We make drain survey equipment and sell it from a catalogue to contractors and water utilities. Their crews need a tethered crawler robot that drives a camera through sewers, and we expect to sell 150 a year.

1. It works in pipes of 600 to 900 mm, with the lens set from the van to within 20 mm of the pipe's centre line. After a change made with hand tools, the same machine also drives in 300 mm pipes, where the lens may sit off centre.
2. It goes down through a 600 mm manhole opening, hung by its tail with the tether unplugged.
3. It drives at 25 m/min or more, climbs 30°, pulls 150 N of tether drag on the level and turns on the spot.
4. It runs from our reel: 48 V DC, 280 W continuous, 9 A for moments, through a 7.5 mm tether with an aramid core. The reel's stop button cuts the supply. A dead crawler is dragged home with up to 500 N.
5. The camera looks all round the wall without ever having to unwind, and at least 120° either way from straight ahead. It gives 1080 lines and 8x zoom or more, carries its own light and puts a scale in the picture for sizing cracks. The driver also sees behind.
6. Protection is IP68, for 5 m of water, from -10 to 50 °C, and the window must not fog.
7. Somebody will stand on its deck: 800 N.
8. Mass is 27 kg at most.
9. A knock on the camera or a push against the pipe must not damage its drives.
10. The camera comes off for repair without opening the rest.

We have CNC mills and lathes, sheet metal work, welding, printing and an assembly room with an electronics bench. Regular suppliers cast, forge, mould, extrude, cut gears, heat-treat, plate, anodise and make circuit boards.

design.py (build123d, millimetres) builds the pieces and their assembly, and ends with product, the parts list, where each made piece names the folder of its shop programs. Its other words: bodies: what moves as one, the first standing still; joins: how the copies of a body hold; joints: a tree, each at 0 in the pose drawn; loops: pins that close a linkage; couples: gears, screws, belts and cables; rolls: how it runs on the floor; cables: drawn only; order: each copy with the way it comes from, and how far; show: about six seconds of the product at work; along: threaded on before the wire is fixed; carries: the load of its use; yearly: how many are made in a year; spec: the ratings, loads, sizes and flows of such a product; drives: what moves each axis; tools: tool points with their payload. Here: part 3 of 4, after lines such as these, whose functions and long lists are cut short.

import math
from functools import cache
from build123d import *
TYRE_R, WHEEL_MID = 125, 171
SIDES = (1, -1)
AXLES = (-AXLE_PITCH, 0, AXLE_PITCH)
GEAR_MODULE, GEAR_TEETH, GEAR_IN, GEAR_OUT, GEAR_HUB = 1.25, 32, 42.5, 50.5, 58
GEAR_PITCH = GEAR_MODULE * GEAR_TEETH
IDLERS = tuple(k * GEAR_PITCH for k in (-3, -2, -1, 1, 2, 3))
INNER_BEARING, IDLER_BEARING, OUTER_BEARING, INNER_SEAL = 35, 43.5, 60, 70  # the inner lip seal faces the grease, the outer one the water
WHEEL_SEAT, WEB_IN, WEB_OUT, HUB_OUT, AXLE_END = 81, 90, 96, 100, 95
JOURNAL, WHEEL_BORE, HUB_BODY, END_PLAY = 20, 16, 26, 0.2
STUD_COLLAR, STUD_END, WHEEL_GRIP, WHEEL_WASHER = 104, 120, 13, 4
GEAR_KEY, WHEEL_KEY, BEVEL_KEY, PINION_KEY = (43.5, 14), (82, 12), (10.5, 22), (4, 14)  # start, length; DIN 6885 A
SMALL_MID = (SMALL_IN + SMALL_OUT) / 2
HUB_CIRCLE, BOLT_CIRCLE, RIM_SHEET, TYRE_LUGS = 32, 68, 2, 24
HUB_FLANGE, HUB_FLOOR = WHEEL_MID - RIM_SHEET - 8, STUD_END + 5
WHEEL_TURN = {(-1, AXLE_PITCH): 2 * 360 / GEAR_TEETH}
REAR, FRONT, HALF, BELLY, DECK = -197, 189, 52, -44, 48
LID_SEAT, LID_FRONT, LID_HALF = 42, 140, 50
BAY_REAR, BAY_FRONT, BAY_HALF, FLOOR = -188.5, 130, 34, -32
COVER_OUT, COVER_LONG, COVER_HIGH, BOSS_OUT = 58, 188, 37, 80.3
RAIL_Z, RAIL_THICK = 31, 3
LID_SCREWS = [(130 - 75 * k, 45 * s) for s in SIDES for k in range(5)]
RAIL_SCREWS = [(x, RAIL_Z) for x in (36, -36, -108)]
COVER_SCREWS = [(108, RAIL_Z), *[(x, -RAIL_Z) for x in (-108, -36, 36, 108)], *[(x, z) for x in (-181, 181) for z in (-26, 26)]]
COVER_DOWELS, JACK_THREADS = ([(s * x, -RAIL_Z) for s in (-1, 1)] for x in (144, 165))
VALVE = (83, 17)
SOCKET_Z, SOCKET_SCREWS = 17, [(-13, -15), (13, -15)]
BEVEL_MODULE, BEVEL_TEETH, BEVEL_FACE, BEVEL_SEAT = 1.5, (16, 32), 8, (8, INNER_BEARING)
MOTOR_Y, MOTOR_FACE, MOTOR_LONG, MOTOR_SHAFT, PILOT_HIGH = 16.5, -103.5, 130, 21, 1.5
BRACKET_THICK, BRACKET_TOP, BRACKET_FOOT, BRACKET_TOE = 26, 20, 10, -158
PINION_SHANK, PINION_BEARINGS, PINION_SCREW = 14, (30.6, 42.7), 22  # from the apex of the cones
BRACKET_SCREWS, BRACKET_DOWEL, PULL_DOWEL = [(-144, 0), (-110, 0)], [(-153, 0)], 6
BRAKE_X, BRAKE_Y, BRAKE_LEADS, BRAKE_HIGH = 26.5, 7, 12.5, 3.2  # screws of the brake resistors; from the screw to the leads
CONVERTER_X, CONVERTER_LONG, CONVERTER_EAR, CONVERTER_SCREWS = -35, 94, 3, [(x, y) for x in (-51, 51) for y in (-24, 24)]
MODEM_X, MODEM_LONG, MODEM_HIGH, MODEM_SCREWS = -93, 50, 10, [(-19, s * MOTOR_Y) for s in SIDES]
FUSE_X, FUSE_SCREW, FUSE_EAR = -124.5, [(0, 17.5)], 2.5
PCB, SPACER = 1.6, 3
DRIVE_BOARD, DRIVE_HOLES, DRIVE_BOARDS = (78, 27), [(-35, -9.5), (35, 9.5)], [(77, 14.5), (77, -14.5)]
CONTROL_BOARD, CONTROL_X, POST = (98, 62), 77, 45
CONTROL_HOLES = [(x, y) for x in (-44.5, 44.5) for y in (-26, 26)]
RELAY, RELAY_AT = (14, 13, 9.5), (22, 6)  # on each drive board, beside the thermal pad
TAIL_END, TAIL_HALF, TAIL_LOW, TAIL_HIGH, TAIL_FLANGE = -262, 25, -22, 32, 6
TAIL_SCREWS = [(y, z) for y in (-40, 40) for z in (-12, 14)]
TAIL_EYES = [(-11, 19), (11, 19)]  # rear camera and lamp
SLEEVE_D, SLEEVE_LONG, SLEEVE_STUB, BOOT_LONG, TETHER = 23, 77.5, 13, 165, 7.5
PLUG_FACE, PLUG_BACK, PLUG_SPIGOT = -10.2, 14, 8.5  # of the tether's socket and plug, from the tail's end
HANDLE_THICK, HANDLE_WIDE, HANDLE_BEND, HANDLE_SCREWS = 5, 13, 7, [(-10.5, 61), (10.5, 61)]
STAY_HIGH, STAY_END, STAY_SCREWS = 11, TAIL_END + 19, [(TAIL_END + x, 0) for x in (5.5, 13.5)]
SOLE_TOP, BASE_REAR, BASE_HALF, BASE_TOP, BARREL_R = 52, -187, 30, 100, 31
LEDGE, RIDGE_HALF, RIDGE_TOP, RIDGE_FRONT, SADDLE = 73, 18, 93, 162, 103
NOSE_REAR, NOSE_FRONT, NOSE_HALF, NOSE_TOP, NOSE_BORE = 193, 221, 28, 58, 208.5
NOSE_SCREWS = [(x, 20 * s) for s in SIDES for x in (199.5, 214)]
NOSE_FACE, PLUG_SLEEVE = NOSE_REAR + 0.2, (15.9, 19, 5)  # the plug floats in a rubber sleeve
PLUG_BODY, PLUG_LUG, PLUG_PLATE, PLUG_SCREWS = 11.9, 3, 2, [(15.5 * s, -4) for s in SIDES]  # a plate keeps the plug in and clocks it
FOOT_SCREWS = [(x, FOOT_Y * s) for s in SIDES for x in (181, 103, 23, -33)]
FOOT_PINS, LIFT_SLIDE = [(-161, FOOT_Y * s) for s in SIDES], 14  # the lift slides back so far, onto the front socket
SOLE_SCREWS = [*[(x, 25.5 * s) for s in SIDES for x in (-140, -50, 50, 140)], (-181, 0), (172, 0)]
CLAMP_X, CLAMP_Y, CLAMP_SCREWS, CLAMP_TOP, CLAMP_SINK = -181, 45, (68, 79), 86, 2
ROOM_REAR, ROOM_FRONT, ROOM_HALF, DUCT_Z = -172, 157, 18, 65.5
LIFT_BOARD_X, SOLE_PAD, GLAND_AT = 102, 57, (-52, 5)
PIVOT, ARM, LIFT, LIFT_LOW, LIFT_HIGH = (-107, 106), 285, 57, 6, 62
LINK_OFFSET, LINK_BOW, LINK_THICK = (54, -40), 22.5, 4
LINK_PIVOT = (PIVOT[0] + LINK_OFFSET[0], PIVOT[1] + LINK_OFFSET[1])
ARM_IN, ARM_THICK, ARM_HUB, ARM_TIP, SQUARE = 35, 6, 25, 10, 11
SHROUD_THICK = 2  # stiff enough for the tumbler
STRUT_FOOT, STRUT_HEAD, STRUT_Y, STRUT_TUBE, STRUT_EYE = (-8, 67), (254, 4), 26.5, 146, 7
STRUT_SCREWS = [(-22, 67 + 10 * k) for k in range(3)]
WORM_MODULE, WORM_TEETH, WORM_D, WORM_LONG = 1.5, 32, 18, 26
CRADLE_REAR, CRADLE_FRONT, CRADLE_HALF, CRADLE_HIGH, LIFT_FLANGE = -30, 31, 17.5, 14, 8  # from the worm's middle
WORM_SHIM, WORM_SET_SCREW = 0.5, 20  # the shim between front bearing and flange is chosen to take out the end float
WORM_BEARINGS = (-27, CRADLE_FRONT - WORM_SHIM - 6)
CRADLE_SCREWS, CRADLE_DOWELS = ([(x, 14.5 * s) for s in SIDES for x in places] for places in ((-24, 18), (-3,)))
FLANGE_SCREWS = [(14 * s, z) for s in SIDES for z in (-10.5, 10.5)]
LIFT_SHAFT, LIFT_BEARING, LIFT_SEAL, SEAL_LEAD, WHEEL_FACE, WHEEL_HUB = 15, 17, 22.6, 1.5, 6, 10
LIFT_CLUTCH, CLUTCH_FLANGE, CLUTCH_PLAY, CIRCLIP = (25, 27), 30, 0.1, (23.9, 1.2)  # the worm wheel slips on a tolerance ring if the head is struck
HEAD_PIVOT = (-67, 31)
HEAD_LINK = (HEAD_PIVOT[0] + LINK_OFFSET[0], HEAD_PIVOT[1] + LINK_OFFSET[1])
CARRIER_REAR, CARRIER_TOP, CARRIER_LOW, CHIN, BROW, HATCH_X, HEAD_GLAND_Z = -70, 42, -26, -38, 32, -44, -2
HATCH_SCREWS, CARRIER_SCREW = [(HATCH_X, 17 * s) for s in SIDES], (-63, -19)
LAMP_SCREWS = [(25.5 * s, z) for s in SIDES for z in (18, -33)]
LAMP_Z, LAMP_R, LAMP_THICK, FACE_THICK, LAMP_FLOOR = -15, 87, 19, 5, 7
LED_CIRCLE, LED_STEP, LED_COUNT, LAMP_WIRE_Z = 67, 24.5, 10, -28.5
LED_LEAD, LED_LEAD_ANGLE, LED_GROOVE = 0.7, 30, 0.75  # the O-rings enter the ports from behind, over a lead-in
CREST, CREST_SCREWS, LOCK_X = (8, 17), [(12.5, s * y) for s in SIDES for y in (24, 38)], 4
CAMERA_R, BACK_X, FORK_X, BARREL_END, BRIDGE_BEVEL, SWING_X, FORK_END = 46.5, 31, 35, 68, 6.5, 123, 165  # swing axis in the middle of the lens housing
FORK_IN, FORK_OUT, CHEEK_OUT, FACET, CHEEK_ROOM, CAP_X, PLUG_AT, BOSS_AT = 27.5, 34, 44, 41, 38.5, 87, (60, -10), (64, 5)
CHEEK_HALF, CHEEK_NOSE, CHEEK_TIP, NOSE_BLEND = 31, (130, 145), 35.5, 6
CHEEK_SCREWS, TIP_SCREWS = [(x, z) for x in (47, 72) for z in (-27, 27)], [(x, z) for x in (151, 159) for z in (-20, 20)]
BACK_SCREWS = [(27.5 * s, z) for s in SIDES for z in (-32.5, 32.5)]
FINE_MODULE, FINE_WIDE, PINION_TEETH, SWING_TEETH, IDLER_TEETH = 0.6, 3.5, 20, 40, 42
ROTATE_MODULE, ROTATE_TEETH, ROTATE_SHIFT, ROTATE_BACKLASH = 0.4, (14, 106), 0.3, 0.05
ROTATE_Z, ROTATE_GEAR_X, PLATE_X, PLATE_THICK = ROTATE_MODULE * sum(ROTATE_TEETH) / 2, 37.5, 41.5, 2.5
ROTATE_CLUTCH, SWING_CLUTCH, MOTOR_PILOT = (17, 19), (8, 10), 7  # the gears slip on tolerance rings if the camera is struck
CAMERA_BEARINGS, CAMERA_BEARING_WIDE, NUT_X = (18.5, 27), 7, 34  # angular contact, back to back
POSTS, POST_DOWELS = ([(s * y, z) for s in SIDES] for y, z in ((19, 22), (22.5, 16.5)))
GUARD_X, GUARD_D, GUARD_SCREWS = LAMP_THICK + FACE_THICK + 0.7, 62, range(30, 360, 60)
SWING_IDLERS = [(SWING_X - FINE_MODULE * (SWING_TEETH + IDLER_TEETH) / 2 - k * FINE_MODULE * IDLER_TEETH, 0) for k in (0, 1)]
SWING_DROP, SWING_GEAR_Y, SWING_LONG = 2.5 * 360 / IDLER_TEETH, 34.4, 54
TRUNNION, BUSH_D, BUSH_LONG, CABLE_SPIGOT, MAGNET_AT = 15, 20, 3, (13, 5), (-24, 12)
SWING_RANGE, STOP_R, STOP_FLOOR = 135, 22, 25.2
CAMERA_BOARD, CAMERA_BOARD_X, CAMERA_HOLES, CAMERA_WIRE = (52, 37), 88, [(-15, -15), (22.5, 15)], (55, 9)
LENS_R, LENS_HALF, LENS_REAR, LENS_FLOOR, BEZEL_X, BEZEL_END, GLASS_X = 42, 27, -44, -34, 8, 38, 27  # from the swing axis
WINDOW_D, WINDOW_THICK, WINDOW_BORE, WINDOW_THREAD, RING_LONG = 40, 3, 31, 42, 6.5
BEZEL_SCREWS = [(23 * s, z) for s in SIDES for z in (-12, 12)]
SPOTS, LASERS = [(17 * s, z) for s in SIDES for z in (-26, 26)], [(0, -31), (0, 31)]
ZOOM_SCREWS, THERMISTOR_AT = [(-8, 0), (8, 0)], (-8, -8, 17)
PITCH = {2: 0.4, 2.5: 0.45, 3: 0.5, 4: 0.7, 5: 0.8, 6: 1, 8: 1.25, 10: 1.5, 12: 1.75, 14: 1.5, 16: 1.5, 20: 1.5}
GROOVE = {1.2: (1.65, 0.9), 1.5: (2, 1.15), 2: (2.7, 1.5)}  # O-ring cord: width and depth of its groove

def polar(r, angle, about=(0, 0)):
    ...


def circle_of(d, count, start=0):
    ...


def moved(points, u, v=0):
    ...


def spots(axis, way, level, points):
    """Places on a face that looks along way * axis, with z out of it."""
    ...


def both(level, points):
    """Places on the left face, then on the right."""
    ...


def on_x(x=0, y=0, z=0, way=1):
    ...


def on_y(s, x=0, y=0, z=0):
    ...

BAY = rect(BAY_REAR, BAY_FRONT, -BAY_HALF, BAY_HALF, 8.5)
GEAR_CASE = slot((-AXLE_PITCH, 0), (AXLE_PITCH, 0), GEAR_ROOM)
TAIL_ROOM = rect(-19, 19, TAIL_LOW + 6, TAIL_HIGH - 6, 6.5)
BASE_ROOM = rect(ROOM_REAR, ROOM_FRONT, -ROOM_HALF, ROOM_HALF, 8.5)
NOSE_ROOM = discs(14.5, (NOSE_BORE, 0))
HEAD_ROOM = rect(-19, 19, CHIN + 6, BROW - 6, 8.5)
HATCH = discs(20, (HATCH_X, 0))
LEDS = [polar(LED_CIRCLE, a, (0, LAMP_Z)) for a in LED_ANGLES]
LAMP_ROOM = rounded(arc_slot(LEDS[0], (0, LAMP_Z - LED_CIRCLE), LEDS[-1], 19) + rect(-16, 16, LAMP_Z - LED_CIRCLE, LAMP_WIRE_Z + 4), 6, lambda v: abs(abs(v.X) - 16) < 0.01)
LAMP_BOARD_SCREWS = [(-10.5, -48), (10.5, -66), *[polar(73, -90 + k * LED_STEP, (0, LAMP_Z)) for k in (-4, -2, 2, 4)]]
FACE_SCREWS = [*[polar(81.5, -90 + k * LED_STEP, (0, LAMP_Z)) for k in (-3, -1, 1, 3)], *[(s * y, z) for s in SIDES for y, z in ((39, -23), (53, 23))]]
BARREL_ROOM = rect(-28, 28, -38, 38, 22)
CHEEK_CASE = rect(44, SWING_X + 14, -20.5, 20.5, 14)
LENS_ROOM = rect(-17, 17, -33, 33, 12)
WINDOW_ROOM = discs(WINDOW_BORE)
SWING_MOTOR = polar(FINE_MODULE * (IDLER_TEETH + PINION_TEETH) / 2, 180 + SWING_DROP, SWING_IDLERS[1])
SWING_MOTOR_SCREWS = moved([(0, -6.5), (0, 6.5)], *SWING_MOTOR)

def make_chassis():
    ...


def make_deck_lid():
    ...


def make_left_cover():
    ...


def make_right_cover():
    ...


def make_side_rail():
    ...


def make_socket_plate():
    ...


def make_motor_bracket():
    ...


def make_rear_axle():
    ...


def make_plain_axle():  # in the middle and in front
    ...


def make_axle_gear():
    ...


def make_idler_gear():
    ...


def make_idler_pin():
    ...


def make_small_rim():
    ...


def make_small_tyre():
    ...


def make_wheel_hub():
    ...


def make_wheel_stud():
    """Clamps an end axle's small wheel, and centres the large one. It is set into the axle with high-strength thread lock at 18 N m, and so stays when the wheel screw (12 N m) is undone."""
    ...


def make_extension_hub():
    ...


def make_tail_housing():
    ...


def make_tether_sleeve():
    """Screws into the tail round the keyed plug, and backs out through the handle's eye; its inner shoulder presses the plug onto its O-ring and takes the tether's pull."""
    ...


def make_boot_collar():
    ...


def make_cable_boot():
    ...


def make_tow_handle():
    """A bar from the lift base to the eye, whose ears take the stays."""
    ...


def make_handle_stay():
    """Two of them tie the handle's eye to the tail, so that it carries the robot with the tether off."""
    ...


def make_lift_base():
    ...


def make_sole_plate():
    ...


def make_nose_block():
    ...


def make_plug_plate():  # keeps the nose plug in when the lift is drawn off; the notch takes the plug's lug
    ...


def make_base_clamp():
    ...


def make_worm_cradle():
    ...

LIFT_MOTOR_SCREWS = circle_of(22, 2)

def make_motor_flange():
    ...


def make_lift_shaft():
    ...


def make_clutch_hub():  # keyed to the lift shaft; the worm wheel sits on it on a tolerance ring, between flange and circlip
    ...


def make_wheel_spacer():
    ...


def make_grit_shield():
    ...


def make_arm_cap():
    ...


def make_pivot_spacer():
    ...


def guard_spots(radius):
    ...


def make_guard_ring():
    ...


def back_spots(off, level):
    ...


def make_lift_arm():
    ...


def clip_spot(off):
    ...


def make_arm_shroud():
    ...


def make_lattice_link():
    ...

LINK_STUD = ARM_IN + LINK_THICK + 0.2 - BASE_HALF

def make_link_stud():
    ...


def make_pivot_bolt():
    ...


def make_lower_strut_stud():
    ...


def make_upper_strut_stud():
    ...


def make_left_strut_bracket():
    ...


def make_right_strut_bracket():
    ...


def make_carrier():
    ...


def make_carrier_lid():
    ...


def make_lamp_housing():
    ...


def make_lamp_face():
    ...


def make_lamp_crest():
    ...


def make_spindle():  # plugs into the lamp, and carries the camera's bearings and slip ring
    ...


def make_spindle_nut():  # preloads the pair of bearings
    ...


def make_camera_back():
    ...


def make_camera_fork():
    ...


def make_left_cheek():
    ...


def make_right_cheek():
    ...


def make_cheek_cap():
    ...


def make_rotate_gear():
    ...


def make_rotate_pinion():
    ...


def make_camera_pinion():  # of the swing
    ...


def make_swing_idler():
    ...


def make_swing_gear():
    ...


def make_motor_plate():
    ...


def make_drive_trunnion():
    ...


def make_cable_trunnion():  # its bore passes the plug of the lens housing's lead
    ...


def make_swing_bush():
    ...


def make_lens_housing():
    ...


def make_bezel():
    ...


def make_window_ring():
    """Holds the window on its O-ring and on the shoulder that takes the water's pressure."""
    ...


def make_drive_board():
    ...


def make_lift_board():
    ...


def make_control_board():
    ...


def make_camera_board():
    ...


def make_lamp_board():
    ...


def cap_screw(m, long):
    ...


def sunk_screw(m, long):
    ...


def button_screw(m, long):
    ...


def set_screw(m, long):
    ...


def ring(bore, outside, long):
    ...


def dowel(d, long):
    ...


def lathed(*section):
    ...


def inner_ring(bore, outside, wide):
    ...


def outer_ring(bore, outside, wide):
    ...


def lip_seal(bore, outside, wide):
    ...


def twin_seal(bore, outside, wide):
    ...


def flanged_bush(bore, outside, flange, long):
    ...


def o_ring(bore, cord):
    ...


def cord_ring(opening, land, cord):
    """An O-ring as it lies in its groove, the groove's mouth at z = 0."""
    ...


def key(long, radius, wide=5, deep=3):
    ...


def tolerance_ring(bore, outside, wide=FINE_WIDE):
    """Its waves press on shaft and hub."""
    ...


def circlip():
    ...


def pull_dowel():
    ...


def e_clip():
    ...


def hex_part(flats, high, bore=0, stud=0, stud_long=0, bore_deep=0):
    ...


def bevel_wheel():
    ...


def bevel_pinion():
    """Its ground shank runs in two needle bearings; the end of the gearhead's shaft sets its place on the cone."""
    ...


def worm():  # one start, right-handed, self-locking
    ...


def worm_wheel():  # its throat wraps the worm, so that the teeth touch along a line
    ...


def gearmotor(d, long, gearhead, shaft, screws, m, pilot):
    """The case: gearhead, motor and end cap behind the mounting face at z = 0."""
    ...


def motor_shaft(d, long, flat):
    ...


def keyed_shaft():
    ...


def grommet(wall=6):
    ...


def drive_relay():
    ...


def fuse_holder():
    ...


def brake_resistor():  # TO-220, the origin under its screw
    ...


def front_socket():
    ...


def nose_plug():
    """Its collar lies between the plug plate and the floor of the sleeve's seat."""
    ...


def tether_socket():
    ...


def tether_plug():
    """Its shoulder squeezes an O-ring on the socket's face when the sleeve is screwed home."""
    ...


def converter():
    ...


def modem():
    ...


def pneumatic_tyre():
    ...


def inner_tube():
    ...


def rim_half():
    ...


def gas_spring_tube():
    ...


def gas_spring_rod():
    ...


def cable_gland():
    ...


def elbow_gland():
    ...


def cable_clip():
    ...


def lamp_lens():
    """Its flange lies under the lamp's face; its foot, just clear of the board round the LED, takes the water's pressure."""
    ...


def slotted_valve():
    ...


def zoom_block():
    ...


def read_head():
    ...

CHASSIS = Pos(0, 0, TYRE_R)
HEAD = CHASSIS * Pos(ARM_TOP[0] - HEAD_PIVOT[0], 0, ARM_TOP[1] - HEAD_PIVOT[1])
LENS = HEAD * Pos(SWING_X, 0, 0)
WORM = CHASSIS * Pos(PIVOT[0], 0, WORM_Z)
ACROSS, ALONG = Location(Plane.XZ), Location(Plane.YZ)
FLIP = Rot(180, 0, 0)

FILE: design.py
def lifted(pivot, y=0):
    return CHASSIS * Pos(pivot[0], y, pivot[1]) * ACROSS * Rot(0, 0, LIFT)


def up(z):
    return Pos(0, 0, z)


def inside(frame, places):
    return [frame * place for place in places]


ARMS = lifted(PIVOT)
STRUT_TOP = (ARMS * Pos(*STRUT_HEAD)).position
STRUT_LOW = (CHASSIS * Pos(STRUT_FOOT[0], 0, STRUT_FOOT[1])).position
STRUT_WAY = (STRUT_TOP - STRUT_LOW).normalized()
AXLE_AT = [CHASSIS * on_y(s, x) * Rot(0, 0, WHEEL_TURN.get((s, x), 0)) for s in SIDES for x in AXLES]
END_AT = [AXLE_AT[k] for k in (0, 2, 3, 5)]
REAR_AT, MIDDLE_AT, PLAIN_AT = AXLE_AT[0::3], AXLE_AT[1::3], [AXLE_AT[k] for k in (1, 2, 4, 5)]
WHEEL_AT = [p * up(WHEEL_MID) * Rot(0, 0, 180 * (k % 2 == 0)) for k, p in enumerate(END_AT)]
IDLER_AT = [CHASSIS * on_y(s, x) * Rot(0, 0, 180 / GEAR_TEETH * (round(x / GEAR_PITCH) % 2)) for s in SIDES for x in IDLERS]
MOTOR_AT = [CHASSIS * on_x(MOTOR_FACE, s * MOTOR_Y, way=-1) for s in SIDES]
PINION_AT = [CHASSIS * on_x(AXLES[0], s * MOTOR_Y) for s in SIDES]
TAIL_AT = CHASSIS * on_x(TAIL_END, way=-1)
WORM_TURN = -((LIFT + 90) * WORM_TEETH % 360)
WORM_AT = WORM * on_x() * Rot(0, 0, WORM_TURN)
LIFT_MOTOR_AT = WORM * on_x(CRADLE_FRONT + LIFT_FLANGE, way=-1)
FLANGE_AT = WORM * Pos(CRADLE_FRONT, 0, 0) * ALONG
LINK_AT = inside(CHASSIS, both(0, [LINK_PIVOT])) + inside(HEAD, both(0, [HEAD_LINK]))
HUB_AT, TIP_AT = inside(CHASSIS, both(0, [PIVOT])), inside(HEAD, both(0, [HEAD_PIVOT]))
STRUT_TOP_AT = both(0, [(STRUT_TOP.X, STRUT_TOP.Z)])
STRUT_LOW_AT = both(0, [(STRUT_LOW.X, STRUT_LOW.Z)])
BOARD_AT = [*[CHASSIS * Pos(*at, FLOOR + SPACER) for at in DRIVE_BOARDS], CHASSIS * Pos(LIFT_BOARD_X, 0, SOLE_PAD + SPACER)]
BRAKE_AT = [CHASSIS * Pos(BRAKE_X, s * BRAKE_Y, FLOOR) * Rot(0, 0, 90 - 90 * s) for s in SIDES]
CONTROL_AT = CHASSIS * Pos(CONTROL_X, 0, FLOOR + POST)
CAMERA_AT = HEAD * on_x()
ROTATE_AT = HEAD * on_x(PLATE_X + PLATE_THICK, 0, ROTATE_Z, -1)
SWING_AT = HEAD * on_y(1, SWING_MOTOR[0], BARREL_ROOM.bounding_box().max.X, SWING_MOTOR[1])
ROTATE_TURN, SWING_TURN = Rot(0, 0, 180 / ROTATE_TEETH[0]), Rot(0, 0, 90 - SWING_DROP)
TRUNNION_AT = inside(LENS, both(0, [(0, 0)]))
LED_AT, GUARD_AT = inside(HEAD, spots("X", 1, LAMP_THICK, LEDS)), CAMERA_AT * up(GUARD_X)
DRIVE_SCREWS = circle_of(26, 4, 45)
ROTATE_HOLES, SWING_HOLES = [(0, -10), (0, 10)], [(-6.5, 0), (6.5, 0)]


def along_strut(point, s, way):
    return Location(Plane(point + Vector(0, s * STRUT_Y, 0), x_dir=Vector(0, 1, 0).cross(STRUT_WAY * way), z_dir=STRUT_WAY * way))


def copies(piece, places, shift=Location()):
    return [place * shift * piece for place in places]


if __name__ == "__main__":
    rim, gear_key = rim_half(), key(GEAR_KEY[1], 8.5)
    assembly = Compound(children=[
        CHASSIS * make_chassis(),  # Chassis-1
        CHASSIS * make_deck_lid(),  # Deck lid-1
        CHASSIS * up(LID_SEAT) * cord_ring(BAY, 2, 2),  # Lid seal-1
        *copies(cap_screw(4, 10), inside(CHASSIS, spots("Z", 1, DECK - 2.5, LID_SCREWS))),  # Lid screw
        CHASSIS * make_left_cover(),  # Left cover-1
        CHASSIS * make_right_cover(),  # Right cover-1
        *copies(cord_ring(GEAR_CASE, 1.3, 1.5), inside(CHASSIS, both(HALF, [(0, 0)])), Rot(0, 0, 90)),  # Cover seal
        *copies(cap_screw(4, 10), inside(CHASSIS, both(COVER_OUT - 3, COVER_SCREWS))),  # Cover screw
        *copies(dowel(4, 12), inside(CHASSIS, both(HALF - 6.2, COVER_DOWELS))),  # Cover dowel
        *copies(make_side_rail(), [CHASSIS * Pos(0, y, RAIL_Z) * ACROSS for y in (COVER_OUT + RAIL_THICK, -COVER_OUT)]),  # Side rail
        *copies(button_screw(4, 16), inside(CHASSIS, both(COVER_OUT + RAIL_THICK, RAIL_SCREWS))),  # Rail screw
        *copies(lathed((0, -6), (3, -6), (3, 0), (9, 0), (9, 8, -1), (0, 8)), inside(CHASSIS, both(COVER_OUT, [VALVE]))),  # Fill valve
        CHASSIS * Pos(FRONT, 0, 0) * ALONG * make_socket_plate(),  # Socket plate-1
        *copies(button_screw(3, 8), inside(CHASSIS, spots("X", 1, FRONT + 3, SOCKET_SCREWS))),  # Socket screw
        CHASSIS * on_x(FRONT, 0, SOCKET_Z) * front_socket(),  # Front socket-1
        CHASSIS * on_x(FRONT - 8, 0, SOCKET_Z) * o_ring(19.5, 1.5),  # Socket O-ring-1
        # axles and gear trains
        *copies(make_rear_axle(), REAR_AT),  # Rear axle
        *copies(make_plain_axle(), PLAIN_AT),  # Plain axle
        *copies(make_axle_gear(), AXLE_AT),  # Axle gear
        *copies(gear_key, AXLE_AT, up(GEAR_KEY[0])),  # Gear key
        *copies(inner_ring(15, 28, 7), AXLE_AT, up(INNER_BEARING)),  # Inner axle bearing inner ring
        *copies(outer_ring(15, 28, 7), AXLE_AT, up(INNER_BEARING)),  # Inner axle bearing outer ring
        *copies(inner_ring(JOURNAL, 37, 9), AXLE_AT, up(OUTER_BEARING)),  # Outer axle bearing inner ring
        *copies(outer_ring(JOURNAL, 37, 9), AXLE_AT, up(OUTER_BEARING)),  # Outer axle bearing outer ring
        *copies(lip_seal(JOURNAL, 30, 5), [p * place for place in (up(INNER_SEAL), up(INNER_SEAL + 10) * FLIP) for p in AXLE_AT]),  # Axle seal
        *copies(make_idler_gear(), IDLER_AT),  # Idler gear
        *copies(inner_ring(15, 28, 7), IDLER_AT, up(IDLER_BEARING)),  # Idler bearing inner ring
        *copies(outer_ring(15, 28, 7), IDLER_AT, up(IDLER_BEARING)),  # Idler bearing outer ring
        *copies(make_idler_pin(), IDLER_AT),  # Idler pin
        # wheel drives
        *copies(bevel_wheel(), REAR_AT, up(MOTOR_Y)),  # Bevel wheel
        *copies(key(BEVEL_KEY[1], 7.5), REAR_AT, up(BEVEL_KEY[0])),  # Bevel key
        *copies(e_clip(), REAR_AT, up(BEVEL_SEAT[0] - 1.38)),  # Bevel clip
        *copies(bevel_pinion(), PINION_AT),  # Bevel pinion
        *copies(cap_screw(3, 20), PINION_AT, up(PINION_SCREW) * FLIP),  # Pinion screw
        *copies(ring(PINION_SHANK + 0.03, 20, 12), [p * up(z) for z in PINION_BEARINGS for p in PINION_AT]),  # Pinion needle bearing
        *copies(gearmotor(32, MOTOR_LONG, 50, 8, DRIVE_SCREWS, 3, 20), MOTOR_AT),  # Drive motor
        *copies(keyed_shaft(), MOTOR_AT),  # Drive motor shaft
        *copies(cap_screw(3, 30), [p * Pos(*at, BRACKET_THICK) for p in MOTOR_AT for at in DRIVE_SCREWS]),  # Drive motor screw
        CHASSIS * make_motor_bracket(),  # Motor bracket-1
        *copies(cap_screw(5, 16), inside(CHASSIS, spots("Z", 1, FLOOR + BRACKET_FOOT, BRACKET_SCREWS))),  # Bracket screw
        CHASSIS * Pos(*BRACKET_DOWEL[0], FLOOR - 6.2) * pull_dowel(),  # Bracket dowel-1
        # electronics bay
        CHASSIS * Pos(CONVERTER_X, 0, FLOOR) * converter(),  # Power converter-1
        *copies(cap_screw(3, 8), inside(CHASSIS, spots("Z", 1, FLOOR + CONVERTER_EAR, moved(CONVERTER_SCREWS, CONVERTER_X)))),  # Converter screw
        *copies(brake_resistor(), BRAKE_AT),  # Brake resistor
        *copies(cap_screw(3, 8), BRAKE_AT, up(BRAKE_HIGH)),  # Brake resistor screw
        CHASSIS * Pos(MODEM_X, 0, BRACKET_TOP) * modem(),  # Tether modem-1
        *copies(cap_screw(3, 16), inside(CHASSIS, spots("Z", 1, BRACKET_TOP + MODEM_HIGH, moved(MODEM_SCREWS, MODEM_X)))),  # Module screw
        CHASSIS * Pos(FUSE_X, 0, BRACKET_TOP) * fuse_holder(),  # Fuse holder-1
        CHASSIS * Pos(FUSE_X, 0, BRACKET_TOP + FUSE_EAR) * Pos(*FUSE_SCREW[0]) * cap_screw(3, 8),  # Fuse holder screw-1
        *copies(drive_relay(), BOARD_AT[:2], Pos(*RELAY_AT, PCB)),  # Drive relay
        *copies(make_drive_board(), BOARD_AT[:2]),  # Drive board
        BOARD_AT[2] * make_lift_board(),  # Lift board-1
        *copies(ring(3.2, 6, SPACER), [p * Pos(*at, -SPACER) for p in BOARD_AT for at in DRIVE_HOLES]),  # Board spacer
        *copies(cap_screw(3, 10), [p * Pos(*at, PCB) for p in BOARD_AT for at in DRIVE_HOLES]),  # Drive board screw
        *copies(ring(0, 16, SPACER + 0.5), BOARD_AT, up(-SPACER)),  # Thermal pad
        CONTROL_AT * make_control_board(),  # Control board-1
        *copies(hex_part(5.5, POST, 3, 3, 6, 8), [CONTROL_AT * Pos(*at, -POST) for at in CONTROL_HOLES]),  # Board post
        *copies(cap_screw(3, 8), [CONTROL_AT * Pos(*at, PCB) for at in CONTROL_HOLES]),  # Control board screw
        # wheels
        *copies(make_small_rim(), AXLE_AT),  # Small rim
        *copies(make_small_tyre(), AXLE_AT, up(SMALL_MID)),  # Small tyre
        *copies(make_wheel_hub(), AXLE_AT),  # Wheel hub
        *copies(sunk_screw(3, 10), [p * Pos(*at, HUB_OUT) for p in AXLE_AT for at in circle_of(HUB_CIRCLE, 3, 60)]),  # Hub screw
        *copies(key(WHEEL_KEY[1], WHEEL_BORE / 2), AXLE_AT, up(WHEEL_KEY[0])),  # Wheel key
        *copies(make_wheel_stud(), END_AT),  # Wheel stud
        *copies(ring(8.4, 21, WHEEL_WASHER), [p * up(HUB_OUT if p in MIDDLE_AT else HUB_FLOOR) for p in AXLE_AT]),  # Wheel washer
        *copies(button_screw(8, 20), [p * up((HUB_OUT if p in MIDDLE_AT else HUB_FLOOR) + WHEEL_WASHER) for p in AXLE_AT]),  # Wheel screw
        *copies(make_extension_hub(), END_AT),  # Extension hub
        *copies(dowel(4, 12), [p * Pos(*at, WEB_OUT + 0.4) for p in END_AT for at in circle_of(HUB_CIRCLE, 3)]),  # Hub dowel
        *copies(pneumatic_tyre(), WHEEL_AT),  # Tyre
        *copies(inner_tube(), WHEEL_AT),  # Inner tube
        *copies(rim, WHEEL_AT),  # Outer rim
        *copies(rim, WHEEL_AT, FLIP),  # Inner rim

        *copies(hex_part(13, 5.3, stud=8, stud_long=20), [p * Pos(*at, HUB_FLANGE) * FLIP for p in END_AT for at in circle_of(BOLT_CIRCLE, 4)]),  # Rim bolt
        *copies(hex_part(13, 6.8, 8), [p * Pos(*at, WHEEL_MID + RIM_SHEET) for p in END_AT for at in circle_of(BOLT_CIRCLE, 4)]),  # Rim nut
        # tail
        CHASSIS * make_tail_housing(),  # Tail housing-1
        CHASSIS * Pos(REAR, 0, 0) * ALONG * cord_ring(TAIL_ROOM, 1.5, 1.5),  # Tail seal-1
        *copies(cap_screw(4, 12), inside(CHASSIS, spots("X", -1, REAR - TAIL_FLANGE, TAIL_SCREWS))),  # Tail screw
        CHASSIS * on_x(TAIL_END, *TAIL_EYES[0], -1) * lathed((0, -30), (4.9, -30), (4.9, -10), (6, -10), (6, 0), (7.5, 0), (7.5, 3, -0.5), (4, 3), (4, 2), (0, 2)),  # Rear camera-1
        CHASSIS * on_x(TAIL_END, *TAIL_EYES[1], -1) * lathed((0, -22), (4.9, -22), (4.9, -10), (6, -10), (6, 0), (7.5, 0), (7.5, 3, -0.5), (0, 3)),  # Rear lamp-1
        TAIL_AT * tether_socket(),  # Tether socket-1
        TAIL_AT * tether_plug(),  # Tether plug-1
        TAIL_AT * up(PLUG_FACE + GROOVE[2][1] / 2) * o_ring(PLUG_SPIGOT, 2),  # Plug O-ring-1
        TAIL_AT * make_tether_sleeve(),  # Tether sleeve-1
        TAIL_AT * up(-1.5) * o_ring(17, 2),  # Sleeve O-ring-1
        TAIL_AT * up(SLEEVE_LONG + 1.5) * o_ring(13, 2),  # Collar O-ring-1
        CHASSIS * make_tow_handle(),  # Tow handle-1
        *copies(make_handle_stay(), [CHASSIS * Pos(0, y, 0) * ACROSS for y in (TAIL_HALF + HANDLE_THICK, -TAIL_HALF)]),  # Handle stay
        *copies(cap_screw(4, 12), inside(CHASSIS, spots("X", -1, BASE_REAR - HANDLE_THICK, HANDLE_SCREWS))),  # Handle screw
        *copies(cap_screw(4, 12), inside(CHASSIS, both(TAIL_HALF + HANDLE_THICK, STAY_SCREWS))),  # Stay screw
        TAIL_AT * up(SLEEVE_LONG) * make_boot_collar(),  # Boot collar-1
        TAIL_AT * up(SLEEVE_LONG + 18.5) * ring(TETHER, 11.8, 11.5),  # Tether grommet-1
        TAIL_AT * up(SLEEVE_LONG + 9) * make_cable_boot(),  # Cable boot-1
        # lift base
        CHASSIS * make_lift_base(),  # Lift base-1
        CHASSIS * make_sole_plate(),  # Sole plate-1
        CHASSIS * up(SOLE_TOP) * cord_ring(BASE_ROOM, 1, 1.5),  # Sole seal-1
        *copies(sunk_screw(3, 8), inside(CHASSIS, spots("Z", -1, DECK, SOLE_SCREWS))),  # Sole screw
        *copies(cap_screw(4, 10), inside(CHASSIS, spots("Z", 1, SOLE_TOP, FOOT_SCREWS))),  # Foot screw
        *copies(dowel(5, 16), inside(CHASSIS, spots("Z", 1, DECK - 6.7, FOOT_PINS))),  # Foot pin
        *copies(make_base_clamp(), [CHASSIS * Pos(CLAMP_X, 0, 0) * Rot(0, 0, a) for a in (0, 180)]),  # Base clamp
        *copies(sunk_screw(3, 8), inside(CHASSIS, both(BASE_HALF - CLAMP_SINK + 3, [(CLAMP_X, z) for z in CLAMP_SCREWS]))),  # Clamp screw
        *copies(cap_screw(4, 16), inside(CHASSIS, spots("Z", 1, DECK + 4, [(CLAMP_X, s * CLAMP_Y) for s in SIDES]))),  # Clamp foot screw
        CHASSIS * make_nose_block(),  # Nose block-1
        CHASSIS * up(NOSE_TOP) * cord_ring(NOSE_ROOM, 1.2, 1.5),  # Nose seal-1
        CHASSIS * on_x(FRONT, 0, SOCKET_Z) * nose_plug(),  # Nose plug-1
        CHASSIS * on_x(NOSE_FACE + PLUG_PLATE, 0, SOCKET_Z) * ring(*PLUG_SLEEVE),  # Nose plug sleeve-1
        CHASSIS * Pos(NOSE_FACE, 0, SOCKET_Z) * ALONG * make_plug_plate(),  # Plug plate-1
        *copies(sunk_screw(2.5, 8), inside(CHASSIS, spots("X", -1, NOSE_FACE, moved(PLUG_SCREWS, 0, SOCKET_Z)))),  # Plug plate screw
        *copies(cap_screw(4, 12), inside(CHASSIS, spots("Z", 1, LEDGE - 9, NOSE_SCREWS))),  # Nose screw
        *copies(lathed((0, -4), (4.1, -4, -0.5), (4.1, 0), (5.5, 0), (5.5, 1.5, 1), (0, 1.5)), inside(CHASSIS, spots("Z", 1, LEDGE, NOSE_SCREWS))),  # Screw cap
        CHASSIS * on_x(NOSE_FRONT, 0, DUCT_Z) * lathed((0, -7), (4, -7, -0.6), (4, 0, -0.3), (1.5, 0), (1.5, -3), (0, -3)),  # Duct plug-1
        CHASSIS * Pos(*GLAND_AT, SADDLE) * elbow_gland(),  # Elbow gland-1
        # lift drive
        WORM * make_worm_cradle(),  # Worm cradle-1
        *copies(cap_screw(3, 35), inside(WORM, spots("Z", -1, -CRADLE_HIGH, CRADLE_SCREWS))),  # Cradle screw
        *copies(dowel(3, 10), inside(WORM, spots("Z", 1, CRADLE_HIGH - 5, CRADLE_DOWELS))),  # Cradle dowel
        WORM_AT * worm(),  # Worm-1
        WORM * Pos(WORM_SET_SCREW, 0, 6.5) * set_screw(4, 4),  # Worm set screw-1
        WORM_AT * up(WORM_BEARINGS[0]) * inner_ring(8, 22, 7),  # Worm rear bearing inner ring-1
        WORM_AT * up(WORM_BEARINGS[0]) * outer_ring(8, 22, 7),  # Worm rear bearing outer ring-1
        WORM_AT * up(WORM_BEARINGS[1]) * inner_ring(10, 22, 6),  # Worm front bearing inner ring-1
        WORM_AT * up(WORM_BEARINGS[1]) * outer_ring(10, 22, 6),  # Worm front bearing outer ring-1
        WORM_AT * up(CRADLE_FRONT - WORM_SHIM) * ring(16, 21.9, WORM_SHIM),  # Worm shim-1
        FLANGE_AT * make_motor_flange(),  # Motor flange-1
        *copies(cap_screw(3, 12), inside(FLANGE_AT, spots("Z", 1, LIFT_FLANGE, FLANGE_SCREWS))),  # Flange screw
        LIFT_MOTOR_AT * Rot(0, 0, 90) * gearmotor(28, 105, 42, 6, LIFT_MOTOR_SCREWS, 2.5, 14.5),  # Lift motor-1
        LIFT_MOTOR_AT * motor_shaft(6, 22, 2.5),  # Lift motor shaft-1
        *copies(cap_screw(2.5, 8), inside(FLANGE_AT, spots("Z", -1, 3, LIFT_MOTOR_SCREWS))),  # Lift motor screw
        ARMS * worm_wheel(),  # Worm wheel-1
        ARMS * make_clutch_hub(),  # Clutch hub-1
        ARMS * up(-WHEEL_FACE) * tolerance_ring(*LIFT_CLUTCH, 2 * WHEEL_FACE),  # Lift tolerance ring-1
        ARMS * up(WHEEL_FACE + CLUTCH_PLAY + 0.05) * circlip(),  # Clutch circlip-1
        ARMS * up(-WHEEL_FACE - CLUTCH_PLAY - 2) * ring(CLUTCH_FLANGE + 0.1, 37, 1.8),  # Lift encoder ring-1
        WORM * up(CRADLE_HIGH) * read_head(),  # Lift encoder head-1
        ARMS * make_lift_shaft(),  # Lift shaft-1
        ARMS * up(-WHEEL_HUB) * key(2 * WHEEL_HUB, LIFT_SHAFT / 2),  # Lift key-1
        *copies(make_wheel_spacer(), HUB_AT, up(WHEEL_HUB + 0.05)),  # Wheel spacer
        *copies(inner_ring(15, 24, 5), HUB_AT, up(LIFT_BEARING)),  # Lift bearing inner ring
        *copies(outer_ring(15, 24, 5), HUB_AT, up(LIFT_BEARING)),  # Lift bearing outer ring
        *copies(twin_seal(15, 24, 7), HUB_AT, up(LIFT_SEAL)),  # Lift seal
        *copies(make_grit_shield(), HUB_AT, up(BASE_HALF + 0.15)),  # Grit shield
        # arms, links and gas springs
        *copies(make_lift_arm(), [lifted(PIVOT, s * (ARM_IN + ARM_THICK / 2)) for s in SIDES]),  # Lift arm
        *copies(make_arm_cap(), HUB_AT, up(ARM_IN + ARM_THICK)),  # Arm cap
        *copies(cap_screw(5, 12), HUB_AT, up(ARM_IN + ARM_THICK + 2)),  # Arm screw
        ARMS * make_arm_shroud(),  # Arm shroud-1
        *copies(button_screw(3, 6), [ARMS * p for s in SIDES for p in back_spots(SHROUD_THICK, s * (ARM_IN + ARM_THICK / 2))] + [ARMS * clip_spot(SHROUD_THICK)]),  # Shroud screw
        ARMS * clip_spot(0) * cable_clip(),  # Cable clip-1
        *copies(flanged_bush(12, 14, 20, ARM_THICK), TIP_AT, up(ARM_IN)),  # Arm bush
        *copies(make_pivot_spacer(), TIP_AT, up(BASE_HALF + 0.1)),  # Pivot spacer
        *copies(make_pivot_bolt(), TIP_AT, up(BASE_HALF)),  # Pivot bolt
        *copies(make_lattice_link(), [lifted(LINK_PIVOT, s * (ARM_IN + LINK_THICK / 2)) for s in SIDES]),  # Lattice link
        *copies(flanged_bush(8, 10, 15, LINK_THICK), LINK_AT, up(ARM_IN)),  # Link bush
        *copies(make_link_stud(), LINK_AT, up(BASE_HALF)),  # Link stud
        *copies(ring(5.3, 15, 1.2), LINK_AT, up(BASE_HALF + LINK_STUD)),  # Link washer
        *copies(cap_screw(5, 16), LINK_AT, up(BASE_HALF + LINK_STUD + 1.2)),  # Link screw
        CHASSIS * make_left_strut_bracket(),  # Left strut bracket-1
        CHASSIS * make_right_strut_bracket(),  # Right strut bracket-1
        *copies(sunk_screw(3, 8), inside(CHASSIS, both(BASE_HALF + 3, [STRUT_FOOT] + STRUT_SCREWS))),  # Strut bracket screw
        *copies(make_lower_strut_stud(), STRUT_LOW_AT, up(BASE_HALF)),  # Lower strut stud
        *copies(make_upper_strut_stud(), STRUT_TOP_AT, up(ARM_IN)),  # Upper strut stud
        *copies(ring(6.2, 10, 5), STRUT_TOP_AT, up(ARM_IN - 5)),  # Strut spacer
        *copies(button_screw(3, 10), STRUT_TOP_AT, up(ARM_IN + ARM_THICK)),  # Strut screw
        *copies(gas_spring_tube(), [along_strut(STRUT_TOP, s, -1) for s in SIDES]),  # Gas spring tube
        *copies(gas_spring_rod(), [along_strut(STRUT_LOW, s, 1) for s in SIDES]),  # Gas spring rod
        # carrier and lamp
        HEAD * make_carrier(),  # Carrier-1
        HEAD * up(CARRIER_TOP) * make_carrier_lid(),  # Carrier lid-1
        HEAD * up(CARRIER_TOP) * cord_ring(HATCH, 1.5, 1.5),  # Hatch seal-1
        *copies(sunk_screw(3, 8), inside(HEAD, spots("Z", 1, CARRIER_TOP + 3, HATCH_SCREWS))),  # Hatch screw
        *copies(cap_screw(4, 6), inside(HEAD, both(BASE_HALF - 2, [CARRIER_SCREW]))),  # Carrier screw
        HEAD * on_x(CARRIER_REAR, 0, HEAD_GLAND_Z, -1) * cable_gland(),  # Carrier gland-1
        HEAD * ALONG * cord_ring(HEAD_ROOM, 1.3, 1.5),  # Carrier seal-1
        HEAD * make_lamp_housing(),  # Lamp housing-1
        *copies(cap_screw(4, 16), inside(HEAD, spots("X", 1, 10, LAMP_SCREWS))),  # Lamp screw
        HEAD * Pos(LAMP_FLOOR, 0, 0) * ALONG * make_lamp_board(),  # Lamp board-1
        *copies(cap_screw(2.5, 5), inside(HEAD, spots("X", 1, LAMP_FLOOR + PCB, LAMP_BOARD_SCREWS))),  # Lamp board screw
        HEAD * on_x(-2, 0, LAMP_WIRE_Z, -1) * lathed((1.5, -8), (2.7, -8, -0.4), (2.7, 0), (3.3, 0), (3.3, 0.8), (1.5, 0.8)),  # Lamp grommet-1
        HEAD * Pos(LAMP_THICK, 0, 0) * ALONG * cord_ring(LAMP_ROOM, 0.9, 1.2),  # Lamp seal-1
        HEAD * Pos(LAMP_THICK, 0, 0) * make_lamp_face(),  # Lamp face-1
        *copies(lamp_lens(), LED_AT),  # Lamp lens
        *copies(o_ring(15, 1.2), LED_AT, up(LED_GROOVE + GROOVE[1.2][0] / 2)),  # Lamp lens O-ring
        *copies(sunk_screw(2.5, 10), inside(HEAD, spots("X", 1, LAMP_THICK + FACE_THICK, FACE_SCREWS))),  # Lamp face screw
        HEAD * make_lamp_crest(),  # Lamp crest-1
        *copies(cap_screw(3, 12), inside(HEAD, spots("Z", 1, BROW + 8, CREST_SCREWS))),  # Crest screw
        CAMERA_AT * lathed((0, -25), (10, -25), (10, -20), (7.95, -20), (7.95, -14.1), (0, -14.1)),  # Camera socket-1
        HEAD * Pos(LOCK_X, 0, 24) * set_screw(4, 12),  # Camera lock screw-1
        # camera: rotate axis
        CAMERA_AT * make_spindle(),  # Spindle-1
        CAMERA_AT * up(-14.1) * ring(0, 15.9, 16.1),  # Camera plug-1
        CAMERA_AT * up(-8) * o_ring(21.5, 1.5),  # Spindle O-ring-1
        CAMERA_AT * up(12.9) * twin_seal(22, 32, 5.5),  # Rotate seal-1
        *copies(inner_ring(20, 32, CAMERA_BEARING_WIDE), [CAMERA_AT * up(x) for x in CAMERA_BEARINGS]),  # Rotate bearing inner ring
        *copies(outer_ring(20, 32, CAMERA_BEARING_WIDE), [CAMERA_AT * up(x) for x in CAMERA_BEARINGS]),  # Rotate bearing outer ring
        CAMERA_AT * make_spindle_nut(),  # Spindle nut-1
        CAMERA_AT * up(ROTATE_GEAR_X) * make_rotate_gear(),  # Rotate gear-1
        CAMERA_AT * up(ROTATE_GEAR_X) * tolerance_ring(*ROTATE_CLUTCH),  # Rotate tolerance ring-1
        CAMERA_AT * lathed((0, 22), (6.2, 22), (6.2, PLATE_X - 0.7), (2.55, PLATE_X - 0.7), (2.55, 30), (0, 30)),  # Slip ring stator-1
        CAMERA_AT * up(30.1) * ring(0, 5, PLATE_X + PLATE_THICK - 30.1),  # Slip ring rotor-1
        HEAD * make_camera_back(),  # Camera back-1
        GUARD_AT * make_guard_ring(),  # Guard ring-1
        *copies(set_screw(3, 12), inside(GUARD_AT, guard_spots(18 + 12))),  # Guard screw
        HEAD * Pos(PLATE_X, 0, 0) * ALONG * make_motor_plate(),  # Motor plate-1
        *copies(cap_screw(2.5, 6), inside(HEAD, spots("X", 1, PLATE_X + PLATE_THICK, POSTS))),  # Motor plate screw
        *copies(dowel(2.5, 6), inside(HEAD, spots("X", 1, PLATE_X - 3.5, POST_DOWELS))),  # Motor plate dowel
        ROTATE_AT * gearmotor(26, 21.5, 9, 3, ROTATE_HOLES, 2, MOTOR_PILOT),  # Rotate motor-1
        ROTATE_AT * ROTATE_TURN * motor_shaft(3, 6.5, 1),  # Rotate motor shaft-1
        *copies(cap_screw(2, 5), [ROTATE_AT * Pos(*at, PLATE_THICK) for at in ROTATE_HOLES]),  # Rotate motor screw
        ROTATE_AT * ROTATE_TURN * up(3) * make_rotate_pinion(),  # Rotate pinion-1
        HEAD * make_camera_fork(),  # Camera fork-1
        HEAD * Pos(FORK_X, 0, 0) * ALONG * FLIP * cord_ring(BARREL_ROOM, 1, 1.2),  # Barrel seal-1
        *copies(sunk_screw(2.5, 8), inside(HEAD, spots("X", -1, BACK_X, BACK_SCREWS))),  # Back screw
        # camera: swing axis
        SWING_AT * gearmotor(16, SWING_LONG, 29.5, 3, SWING_HOLES, 2, MOTOR_PILOT),  # Swing motor-1
        SWING_AT * SWING_TURN * motor_shaft(3, 10, 1),  # Swing motor shaft-1
        SWING_AT * SWING_TURN * up(SWING_GEAR_Y - 28) * make_camera_pinion(),  # Camera pinion-1
        *copies(cap_screw(2, 6), inside(HEAD, spots("Y", 1, FORK_OUT - 2.5, SWING_MOTOR_SCREWS))),  # Swing motor screw
        *copies(make_swing_idler(), [HEAD * on_y(1, x, SWING_GEAR_Y) * Rot(0, 0, 180 / IDLER_TEETH * k) for k, (x, _) in enumerate(SWING_IDLERS)]),  # Swing idler
        *copies(dowel(3, 8), inside(HEAD, spots("Y", 1, FORK_OUT - 3.8, SWING_IDLERS))),  # Swing idler pin
        TRUNNION_AT[0] * up(SWING_GEAR_Y) * make_swing_gear(),  # Swing gear-1
        TRUNNION_AT[0] * up(SWING_GEAR_Y) * tolerance_ring(*SWING_CLUTCH),  # Swing tolerance ring-1
        TRUNNION_AT[0] * make_drive_trunnion(),  # Drive trunnion-1
        TRUNNION_AT[1] * make_cable_trunnion(),  # Cable trunnion-1
        *copies(make_swing_bush(), TRUNNION_AT, up(FORK_OUT - BUSH_LONG)),  # Swing bush
        *copies(o_ring(TRUNNION, 1.5), TRUNNION_AT, up(FORK_OUT - BUSH_LONG - 1)),  # Swing seal
        *copies(ring(TRUNNION + 0.1, 22, 0.4), TRUNNION_AT, up(LENS_HALF + 0.05)),  # Thrust washer
        HEAD * on_y(1, SWING_X + STOP_R, STOP_FLOOR + 8.5) * set_screw(4, 8),  # Swing stop screw-1
        HEAD * on_y(-1, CAMERA_WIRE[0], FORK_OUT, CAMERA_WIRE[1]) * grommet(),  # Fork grommet-1
        HEAD * Pos(CAMERA_BOARD_X, -FORK_OUT, 0) * ACROSS * make_camera_board(),  # Camera board-1
        *copies(cap_screw(2, 4), inside(HEAD, spots("Y", -1, -FORK_OUT - 1, moved(CAMERA_HOLES, CAMERA_BOARD_X)))),  # Camera board screw
        HEAD * make_left_cheek(),  # Left cheek-1
        HEAD * FLIP * make_right_cheek(),  # Right cheek-1
        *copies(cord_ring(CHEEK_CASE, 1, 1.2), [HEAD * side * Pos(0, FORK_OUT, 0) * ACROSS for side in (Location(), FLIP)]),  # Cheek seal
        *copies(cap_screw(2.5, 5), inside(HEAD, both(FORK_OUT + 1.5, CHEEK_SCREWS))),  # Cheek screw
        *copies(sunk_screw(2, 6), inside(HEAD, both(CHEEK_TIP, TIP_SCREWS))),  # Cheek tip screw
        *copies(make_cheek_cap(), inside(HEAD, both(FACET, [(CAP_X, 0)]))),  # Cheek cap
        *copies(sunk_screw(2.5, 5), inside(HEAD, both(FACET + 2.5, [(CAP_X, 0)]))),  # Cap screw
        HEAD * on_y(1, PLUG_AT[0], FACET, PLUG_AT[1]) * Rot(0, 0, 60) * slotted_valve(),  # Fill plug-1
        # lens housing
        LENS * make_lens_housing(),  # Lens housing-1
        LENS * zoom_block(),  # Zoom camera block-1
        LENS * Pos(*THERMISTOR_AT) * ring(0, 3, 2),  # Lens thermistor-1
        LENS * on_y(-1, MAGNET_AT[0], LENS_HALF - 3.5, MAGNET_AT[1]) * dowel(6, 3),  # Swing magnet-1
        *copies(ring(2.5, 6.4, 1), inside(LENS, spots("X", -1, LENS_FLOOR - 6, ZOOM_SCREWS))),  # Sealing washer
        *copies(cap_screw(2.5, 10), inside(LENS, spots("X", -1, LENS_FLOOR - 7, ZOOM_SCREWS))),  # Zoom block screw
        LENS * Pos(BEZEL_X, 0, 0) * ALONG * cord_ring(LENS_ROOM, 1, 1.2),  # Bezel seal-1
        LENS * make_bezel(),  # Bezel-1
        *copies(cap_screw(2.5, 25), inside(LENS, spots("X", 1, BEZEL_END - 10, BEZEL_SCREWS))),  # Bezel screw
        LENS * Pos(GLASS_X, 0, 0) * ALONG * cord_ring(WINDOW_ROOM, 1.2, 1.2),  # Window seal-1
        LENS * on_x(GLASS_X) * ring(0, WINDOW_D, WINDOW_THICK),  # Window-1
        LENS * on_x(GLASS_X + WINDOW_THICK) * make_window_ring(),  # Window ring-1
        LENS * on_x(GLASS_X - 0.5) * ring(25, 30, 0.5),  # Window heater-1
        *copies(lathed((0, -9), (5.5, -9), (5.5, -0.8), (4.5, -0.8), (3, -0.2, 6), (0, -0.2)), inside(LENS, spots("X", 1, BEZEL_END, SPOTS))),  # Spot lamp
        *copies(lathed((0, -15), (4, -15), (4, -0.5), (1.5, -0.5), (1.5, -2), (0, -2)), inside(LENS, spots("X", 1, BEZEL_END, LASERS))),  # Laser
    ])


# ---------------------------------------------------------------- product

def n(name, *numbers):
    return [f"{name}-{k}" for k in numbers or (1,)]


def run(name, count, first=1):
    return n(name, *range(first, first + count))


def of_side(name, count, side):
    return run(name, count, side * count + 1)


def rings(name, *numbers):
    return n(name + " inner ring", *numbers) + n(name + " outer ring", *numbers)


def at(frame, *point):
    return [round(v, 3) for v in (frame * Pos(*point)).position]


def way_of(frame, *direction):
    return [round(b - a, 4) for a, b in zip(frame.position, (frame * Pos(*direction)).position)]


def put(names, way=None, travel=40, **more):
    return {"put": names, **({"from": list(way), "travel": travel} if way else {}), **more}


def group(name, *steps):
    return {"group": name, "steps": list(steps)}


def thread(d, start, end, male=True, pitch=None):
    return {"male": male, "d": d, "pitch": pitch or PITCH[d], "from": list(start), "to": list(end)}


def made(folder, material, finish, **more):
    return {"folder": folder, "material": material, "finish": finish, **more}


def unit(name, material, finish, grams, *threads):
    return {"bought": name, "material": material, "finish": finish, "grams": grams, **({"threads": list(threads)} if threads else {})}


def motor_threads(points, m):
    return [thread(m, (*p, 0), (*p, -2.2 * m), False) for p in points]


def seal(name, grams=1):
    return unit(name, "rubber NBR", "black rubber", grams)


ALU, STAINLESS, SHAFT_STEEL, GEAR_STEEL, BRASS = "aluminium 6061-T6", "stainless steel 303", "stainless steel 420", "case-hardening steel 16MnCr5", "brass C360"
CHAMPAGNE, COPPER, BLACK, BRIGHT, STEEL = "#b9b09c anodised aluminium", "#dd9254 anodised aluminium", "#1f1f20 anodised aluminium", "aluminium", "stainless steel"
MADE = {
    (ALU, CHAMPAGNE): ["Chassis", "Deck lid", "Left cover", "Right cover", "Tail housing", "Lift base", "Sole plate", "Nose block", "Carrier", "Carrier lid", "Lamp housing", "Lamp face"],
    (ALU, COPPER): ["Camera back", "Camera fork", "Left cheek", "Right cheek"],
    (ALU, BLACK): ["Lift arm", "Lens housing", "Cheek cap", "Guard ring"],
    ("aluminium 5052-H32", BLACK): ["Arm shroud"],
    (ALU, BRIGHT): ["Motor bracket", "Small rim", "Extension hub", "Worm cradle", "Motor flange", "Wheel spacer", "Lamp crest", "Motor plate", "Bezel", "Base clamp", "Left strut bracket", "Right strut bracket"],
    (SHAFT_STEEL, STEEL): ["Rear axle", "Plain axle", "Wheel stud", "Lift shaft", "Clutch hub", "Spindle"],
    (STAINLESS, STEEL): ["Idler pin", "Wheel hub", "Tether sleeve", "Boot collar", "Arm cap", "Pivot spacer", "Pivot bolt", "Link stud",
                         "Lower strut stud", "Upper strut stud", "Spindle nut", "Drive trunnion", "Cable trunnion", "Window ring"],
    ("stainless steel 304", STEEL): ["Side rail", "Socket plate", "Plug plate", "Tow handle", "Handle stay", "Lattice link"],
    (GEAR_STEEL, "steel"): ["Axle gear", "Idler gear"],
    ("phosphor bronze", "bronze"): ["Swing bush"],
    (BRASS, "brass"): ["Rotate gear", "Rotate pinion", "Camera pinion", "Swing gear", "Swing idler"],
    ("acetal (POM)", "black plastic"): ["Grit shield"],
    ("rubber NR", "black rubber"): ["Small tyre"],
    ("rubber EPDM", "black rubber"): ["Cable boot"],
    ("FR4", "green plastic"): ["Drive board", "Lift board", "Control board", "Camera board"],
    ("FR4", "white plastic"): ["Lamp board"],
}
STANDARD = {
    "ISO4762 M2x4": ["Camera board screw"], "ISO4762 M2x5": ["Rotate motor screw"], "ISO4762 M2x6": ["Swing motor screw"],
    "ISO4762 M2.5x5": ["Cheek screw", "Lamp board screw"], "ISO4762 M2.5x6": ["Motor plate screw"], "ISO4762 M2.5x8": ["Lift motor screw"], "ISO4762 M2.5x10": ["Zoom block screw"], "ISO4762 M2.5x25": ["Bezel screw"],
    "ISO4762 M3x8": ["Control board screw", "Fuse holder screw", "Converter screw", "Brake resistor screw"], "ISO4762 M3x10": ["Drive board screw"], "ISO4762 M3x12": ["Flange screw", "Crest screw"], "ISO4762 M3x16": ["Module screw"],
    "ISO4762 M3x20": ["Pinion screw"], "ISO4762 M3x30": ["Drive motor screw"], "ISO4762 M3x35": ["Cradle screw"],
    "ISO4762 M4x6": ["Carrier screw"], "ISO4762 M4x10": ["Lid screw", "Cover screw", "Foot screw"], "ISO4762 M4x12": ["Tail screw", "Handle screw", "Stay screw", "Nose screw"], "ISO4762 M4x16": ["Clamp foot screw", "Lamp screw"],
    "ISO4762 M5x12": ["Arm screw"], "ISO4762 M5x16": ["Link screw", "Bracket screw"],
    "ISO10642 M2x6": ["Cheek tip screw"], "ISO10642 M2.5x5": ["Cap screw"], "ISO10642 M2.5x8": ["Back screw", "Plug plate screw"], "ISO10642 M2.5x10": ["Lamp face screw"],
    "ISO10642 M3x8": ["Sole screw", "Clamp screw", "Strut bracket screw", "Hatch screw"], "ISO10642 M3x10": ["Hub screw"],
    "ISO7380 M3x6": ["Shroud screw"], "ISO7380 M3x8": ["Socket screw"], "ISO7380 M3x10": ["Strut screw"], "ISO7380 M4x16": ["Rail screw"], "ISO7380 M8x20": ["Wheel screw"],
    "ISO4026 M3x12": ["Guard screw"], "ISO4026 M4x4": ["Worm set screw"], "ISO4026 M4x8": ["Swing stop screw"], "ISO4026 M4x12": ["Camera lock screw"],
    "ISO4017 M8x20": ["Rim bolt"], "ISO4032 M8": ["Rim nut"], "DIN6799 12": ["Bevel clip"],
    "ISO2338 2.5x6": ["Motor plate dowel"], "ISO2338 3x8": ["Swing idler pin"], "ISO2338 3x10": ["Cradle dowel"], "ISO2338 4x12": ["Cover dowel", "Hub dowel"], "ISO2338 5x16": ["Foot pin"],
}
LOCKED = ["Wheel screw", "Hub screw", "Rim bolt", "Pinion screw", "Drive motor screw", "Bracket screw", "Worm set screw", "Lift motor screw", "Flange screw", "Cradle screw", "Arm screw", "Link screw", "Strut screw",
          "Strut bracket screw", "Shroud screw", "Handle screw", "Stay screw", "Plug plate screw", "Camera lock screw", "Guard screw", "Rotate motor screw", "Motor plate screw", "Swing motor screw", "Swing stop screw"]
PATCHES = dict.fromkeys(LOCKED, " with thread-lock patch") | {"Cap screw": " with thread sealant patch"}
BEARINGS = {"Inner axle bearing": 6902, "Idler bearing": 6902, "Lift bearing": 6802}
OTHER_BEARINGS = {"Outer axle bearing": ("ball bearing 6904 20x37x9", 12, 24), "Rotate bearing": ("angular contact ball bearing 71804 20x32x7, of a matched pair", 7, 11),
                  "Worm rear bearing": ("angular contact ball bearing 708A 8x22x7", 4, 8), "Worm front bearing": ("angular contact ball bearing 7900A 10x22x6", 3, 6)}
DRIVE_MOTOR = "DC motor 24 V 80 W 6500 rpm, with 32 mm planetary gearhead 86:1, keyed and tapped shaft, and encoder"
LIFT_MOTOR = "DC motor 24 V 20 W 6000 rpm, with 28 mm planetary gearhead 51:1"
ROTATE_MOTOR = "flat DC motor 12 V 1.1 W 5000 rpm, with 26 mm gearhead 112:1 and encoder"
SWING_MOTOR_NAME = "DC motor 12 V 2.2 W 5000 rpm, with 16 mm planetary gearhead 246:1 and encoder"
WHEEL, GAS_SPRING = "pneumatic wheel 4.10-4, knobby tyre and tube on a split aluminium rim", "gas spring 6/15 stainless, stroke 100, 50 N, with eyes"
SLIP_RING = "capsule slip ring 12.4 mm, 12 ways 2 A"

pieces = {name: made(name.lower().replace(" ", "_"), *kind) for kind, names in MADE.items() for name in names}
pieces |= {name: {"bought": size + PATCHES.get(name, ""), "material": "stainless steel 304", "finish": STEEL} for size, names in STANDARD.items() for name in names}
pieces |= {f"{name} {part} ring": {"bought": f"BEARING {size}"} for name, size in BEARINGS.items() for part in ("inner", "outer")}
pieces |= {f"{name} {part} ring": unit(size, "bearing steel 100Cr6", "steel", g) for name, (size, *grams) in OTHER_BEARINGS.items() for part, g in zip(("inner", "outer"), grams)}
pieces |= {
    "Lid seal": seal("O-ring NBR, cord 2", 3), "Cover seal": seal("O-ring NBR, cord 1.5", 2), "Tail seal": seal("O-ring NBR, cord 1.5"), "Sole seal": seal("O-ring NBR, cord 1.5", 2),
    "Nose seal": seal("O-ring NBR, cord 1.5"), "Hatch seal": seal("O-ring NBR, cord 1.5"), "Carrier seal": seal("O-ring NBR, cord 1.5"), "Lamp seal": seal("O-ring NBR, cord 1.2"),
    "Barrel seal": seal("O-ring NBR, cord 1.2"), "Cheek seal": seal("O-ring NBR, cord 1.2"), "Bezel seal": seal("O-ring NBR, cord 1.2"), "Window seal": seal("O-ring NBR, cord 1.2"),
    "Spindle O-ring": {"bought": "ORING 21.5x1.5", "material": "rubber NBR"}, "Swing seal": {"bought": "ORING 15x1.5", "material": "rubber NBR"}, "Lamp lens O-ring": {"bought": "ORING 15x1.2", "material": "rubber NBR"},
    "Socket O-ring": {"bought": "ORING 19.5x1.5", "material": "rubber NBR"}, "Sleeve O-ring": {"bought": "ORING 17x2", "material": "rubber NBR"},
    "Collar O-ring": {"bought": "ORING 13x2", "material": "rubber NBR"}, "Plug O-ring": {"bought": "ORING 8.5x2", "material": "rubber NBR"},
    "Bracket dowel": unit("pull dowel ISO 8735 6x16, tapped M4", "bearing steel 100Cr6", "steel", 3, thread(4, (0, 0, 16), (0, 0, 10), False)),
    "Worm shim": unit("shim rings DIN 988 16x22, 0.5 nominal, chosen in steps of 0.05 for no end float", "spring steel", "steel", 0.7),
    "Clutch circlip": unit("circlip DIN 471 25x1.2", "spring steel", "blackened steel", 1.9) | {"flexible": True},
    "Sealing washer": unit("bonded sealing washer for M2.5, 6.4x1, with NBR lip", "stainless steel 316", STEEL, 0.2),
    "Axle seal": seal("radial lip seal 20x30x5 NBR", 4), "Lift seal": seal("radial lip seal 15x24x7 NBR, two opposed lips", 4), "Rotate seal": seal("radial lip seal 22x32x5.5 NBR, two opposed lips", 4),
    "Gear key": unit("parallel key DIN 6885 A 5x5x14", "steel C45", "steel", 2.5), "Bevel key": unit("parallel key DIN 6885 A 5x5x22", "steel C45", "steel", 4), "Lift key": unit("parallel key DIN 6885 A 5x5x20", "steel C45", "steel", 3.7),
    "Wheel key": unit("parallel key DIN 6885 A 5x5x12", "stainless steel 316", STEEL, 2),
    "Wheel washer": unit("heavy washer DIN 7349 8.4x21x4", "stainless steel 304", STEEL, 9), "Link washer": unit("washer ISO 7093 5.3x15x1.2", "stainless steel 304", STEEL, 1.5),
    "Bevel wheel": unit("bevel gear module 1.5, 32 teeth, hardened, bore 15 with keyway", GEAR_STEEL, "blackened steel", 100),
    "Bevel pinion": unit("bevel pinion module 1.5, 16 teeth, hardened, ground shank 14, bore 8 with keyway", GEAR_STEEL, "blackened steel", 50),
    "Pinion needle bearing": unit("drawn cup needle bearing HK1412 14x20x12", "bearing steel 100Cr6", "steel", 10.5),

    "Worm": unit("worm shaft module 1.5, one start, case-hardened and ground", GEAR_STEEL, "steel", 54, thread(4, *[(*polar(r, -WORM_TURN), WORM_SET_SCREW) for r in (6.75, 3)], False)),
    "Worm wheel": unit("throated worm wheel module 1.5, 32 teeth, face 12, plain bore 27", "phosphor bronze", "bronze", 135),
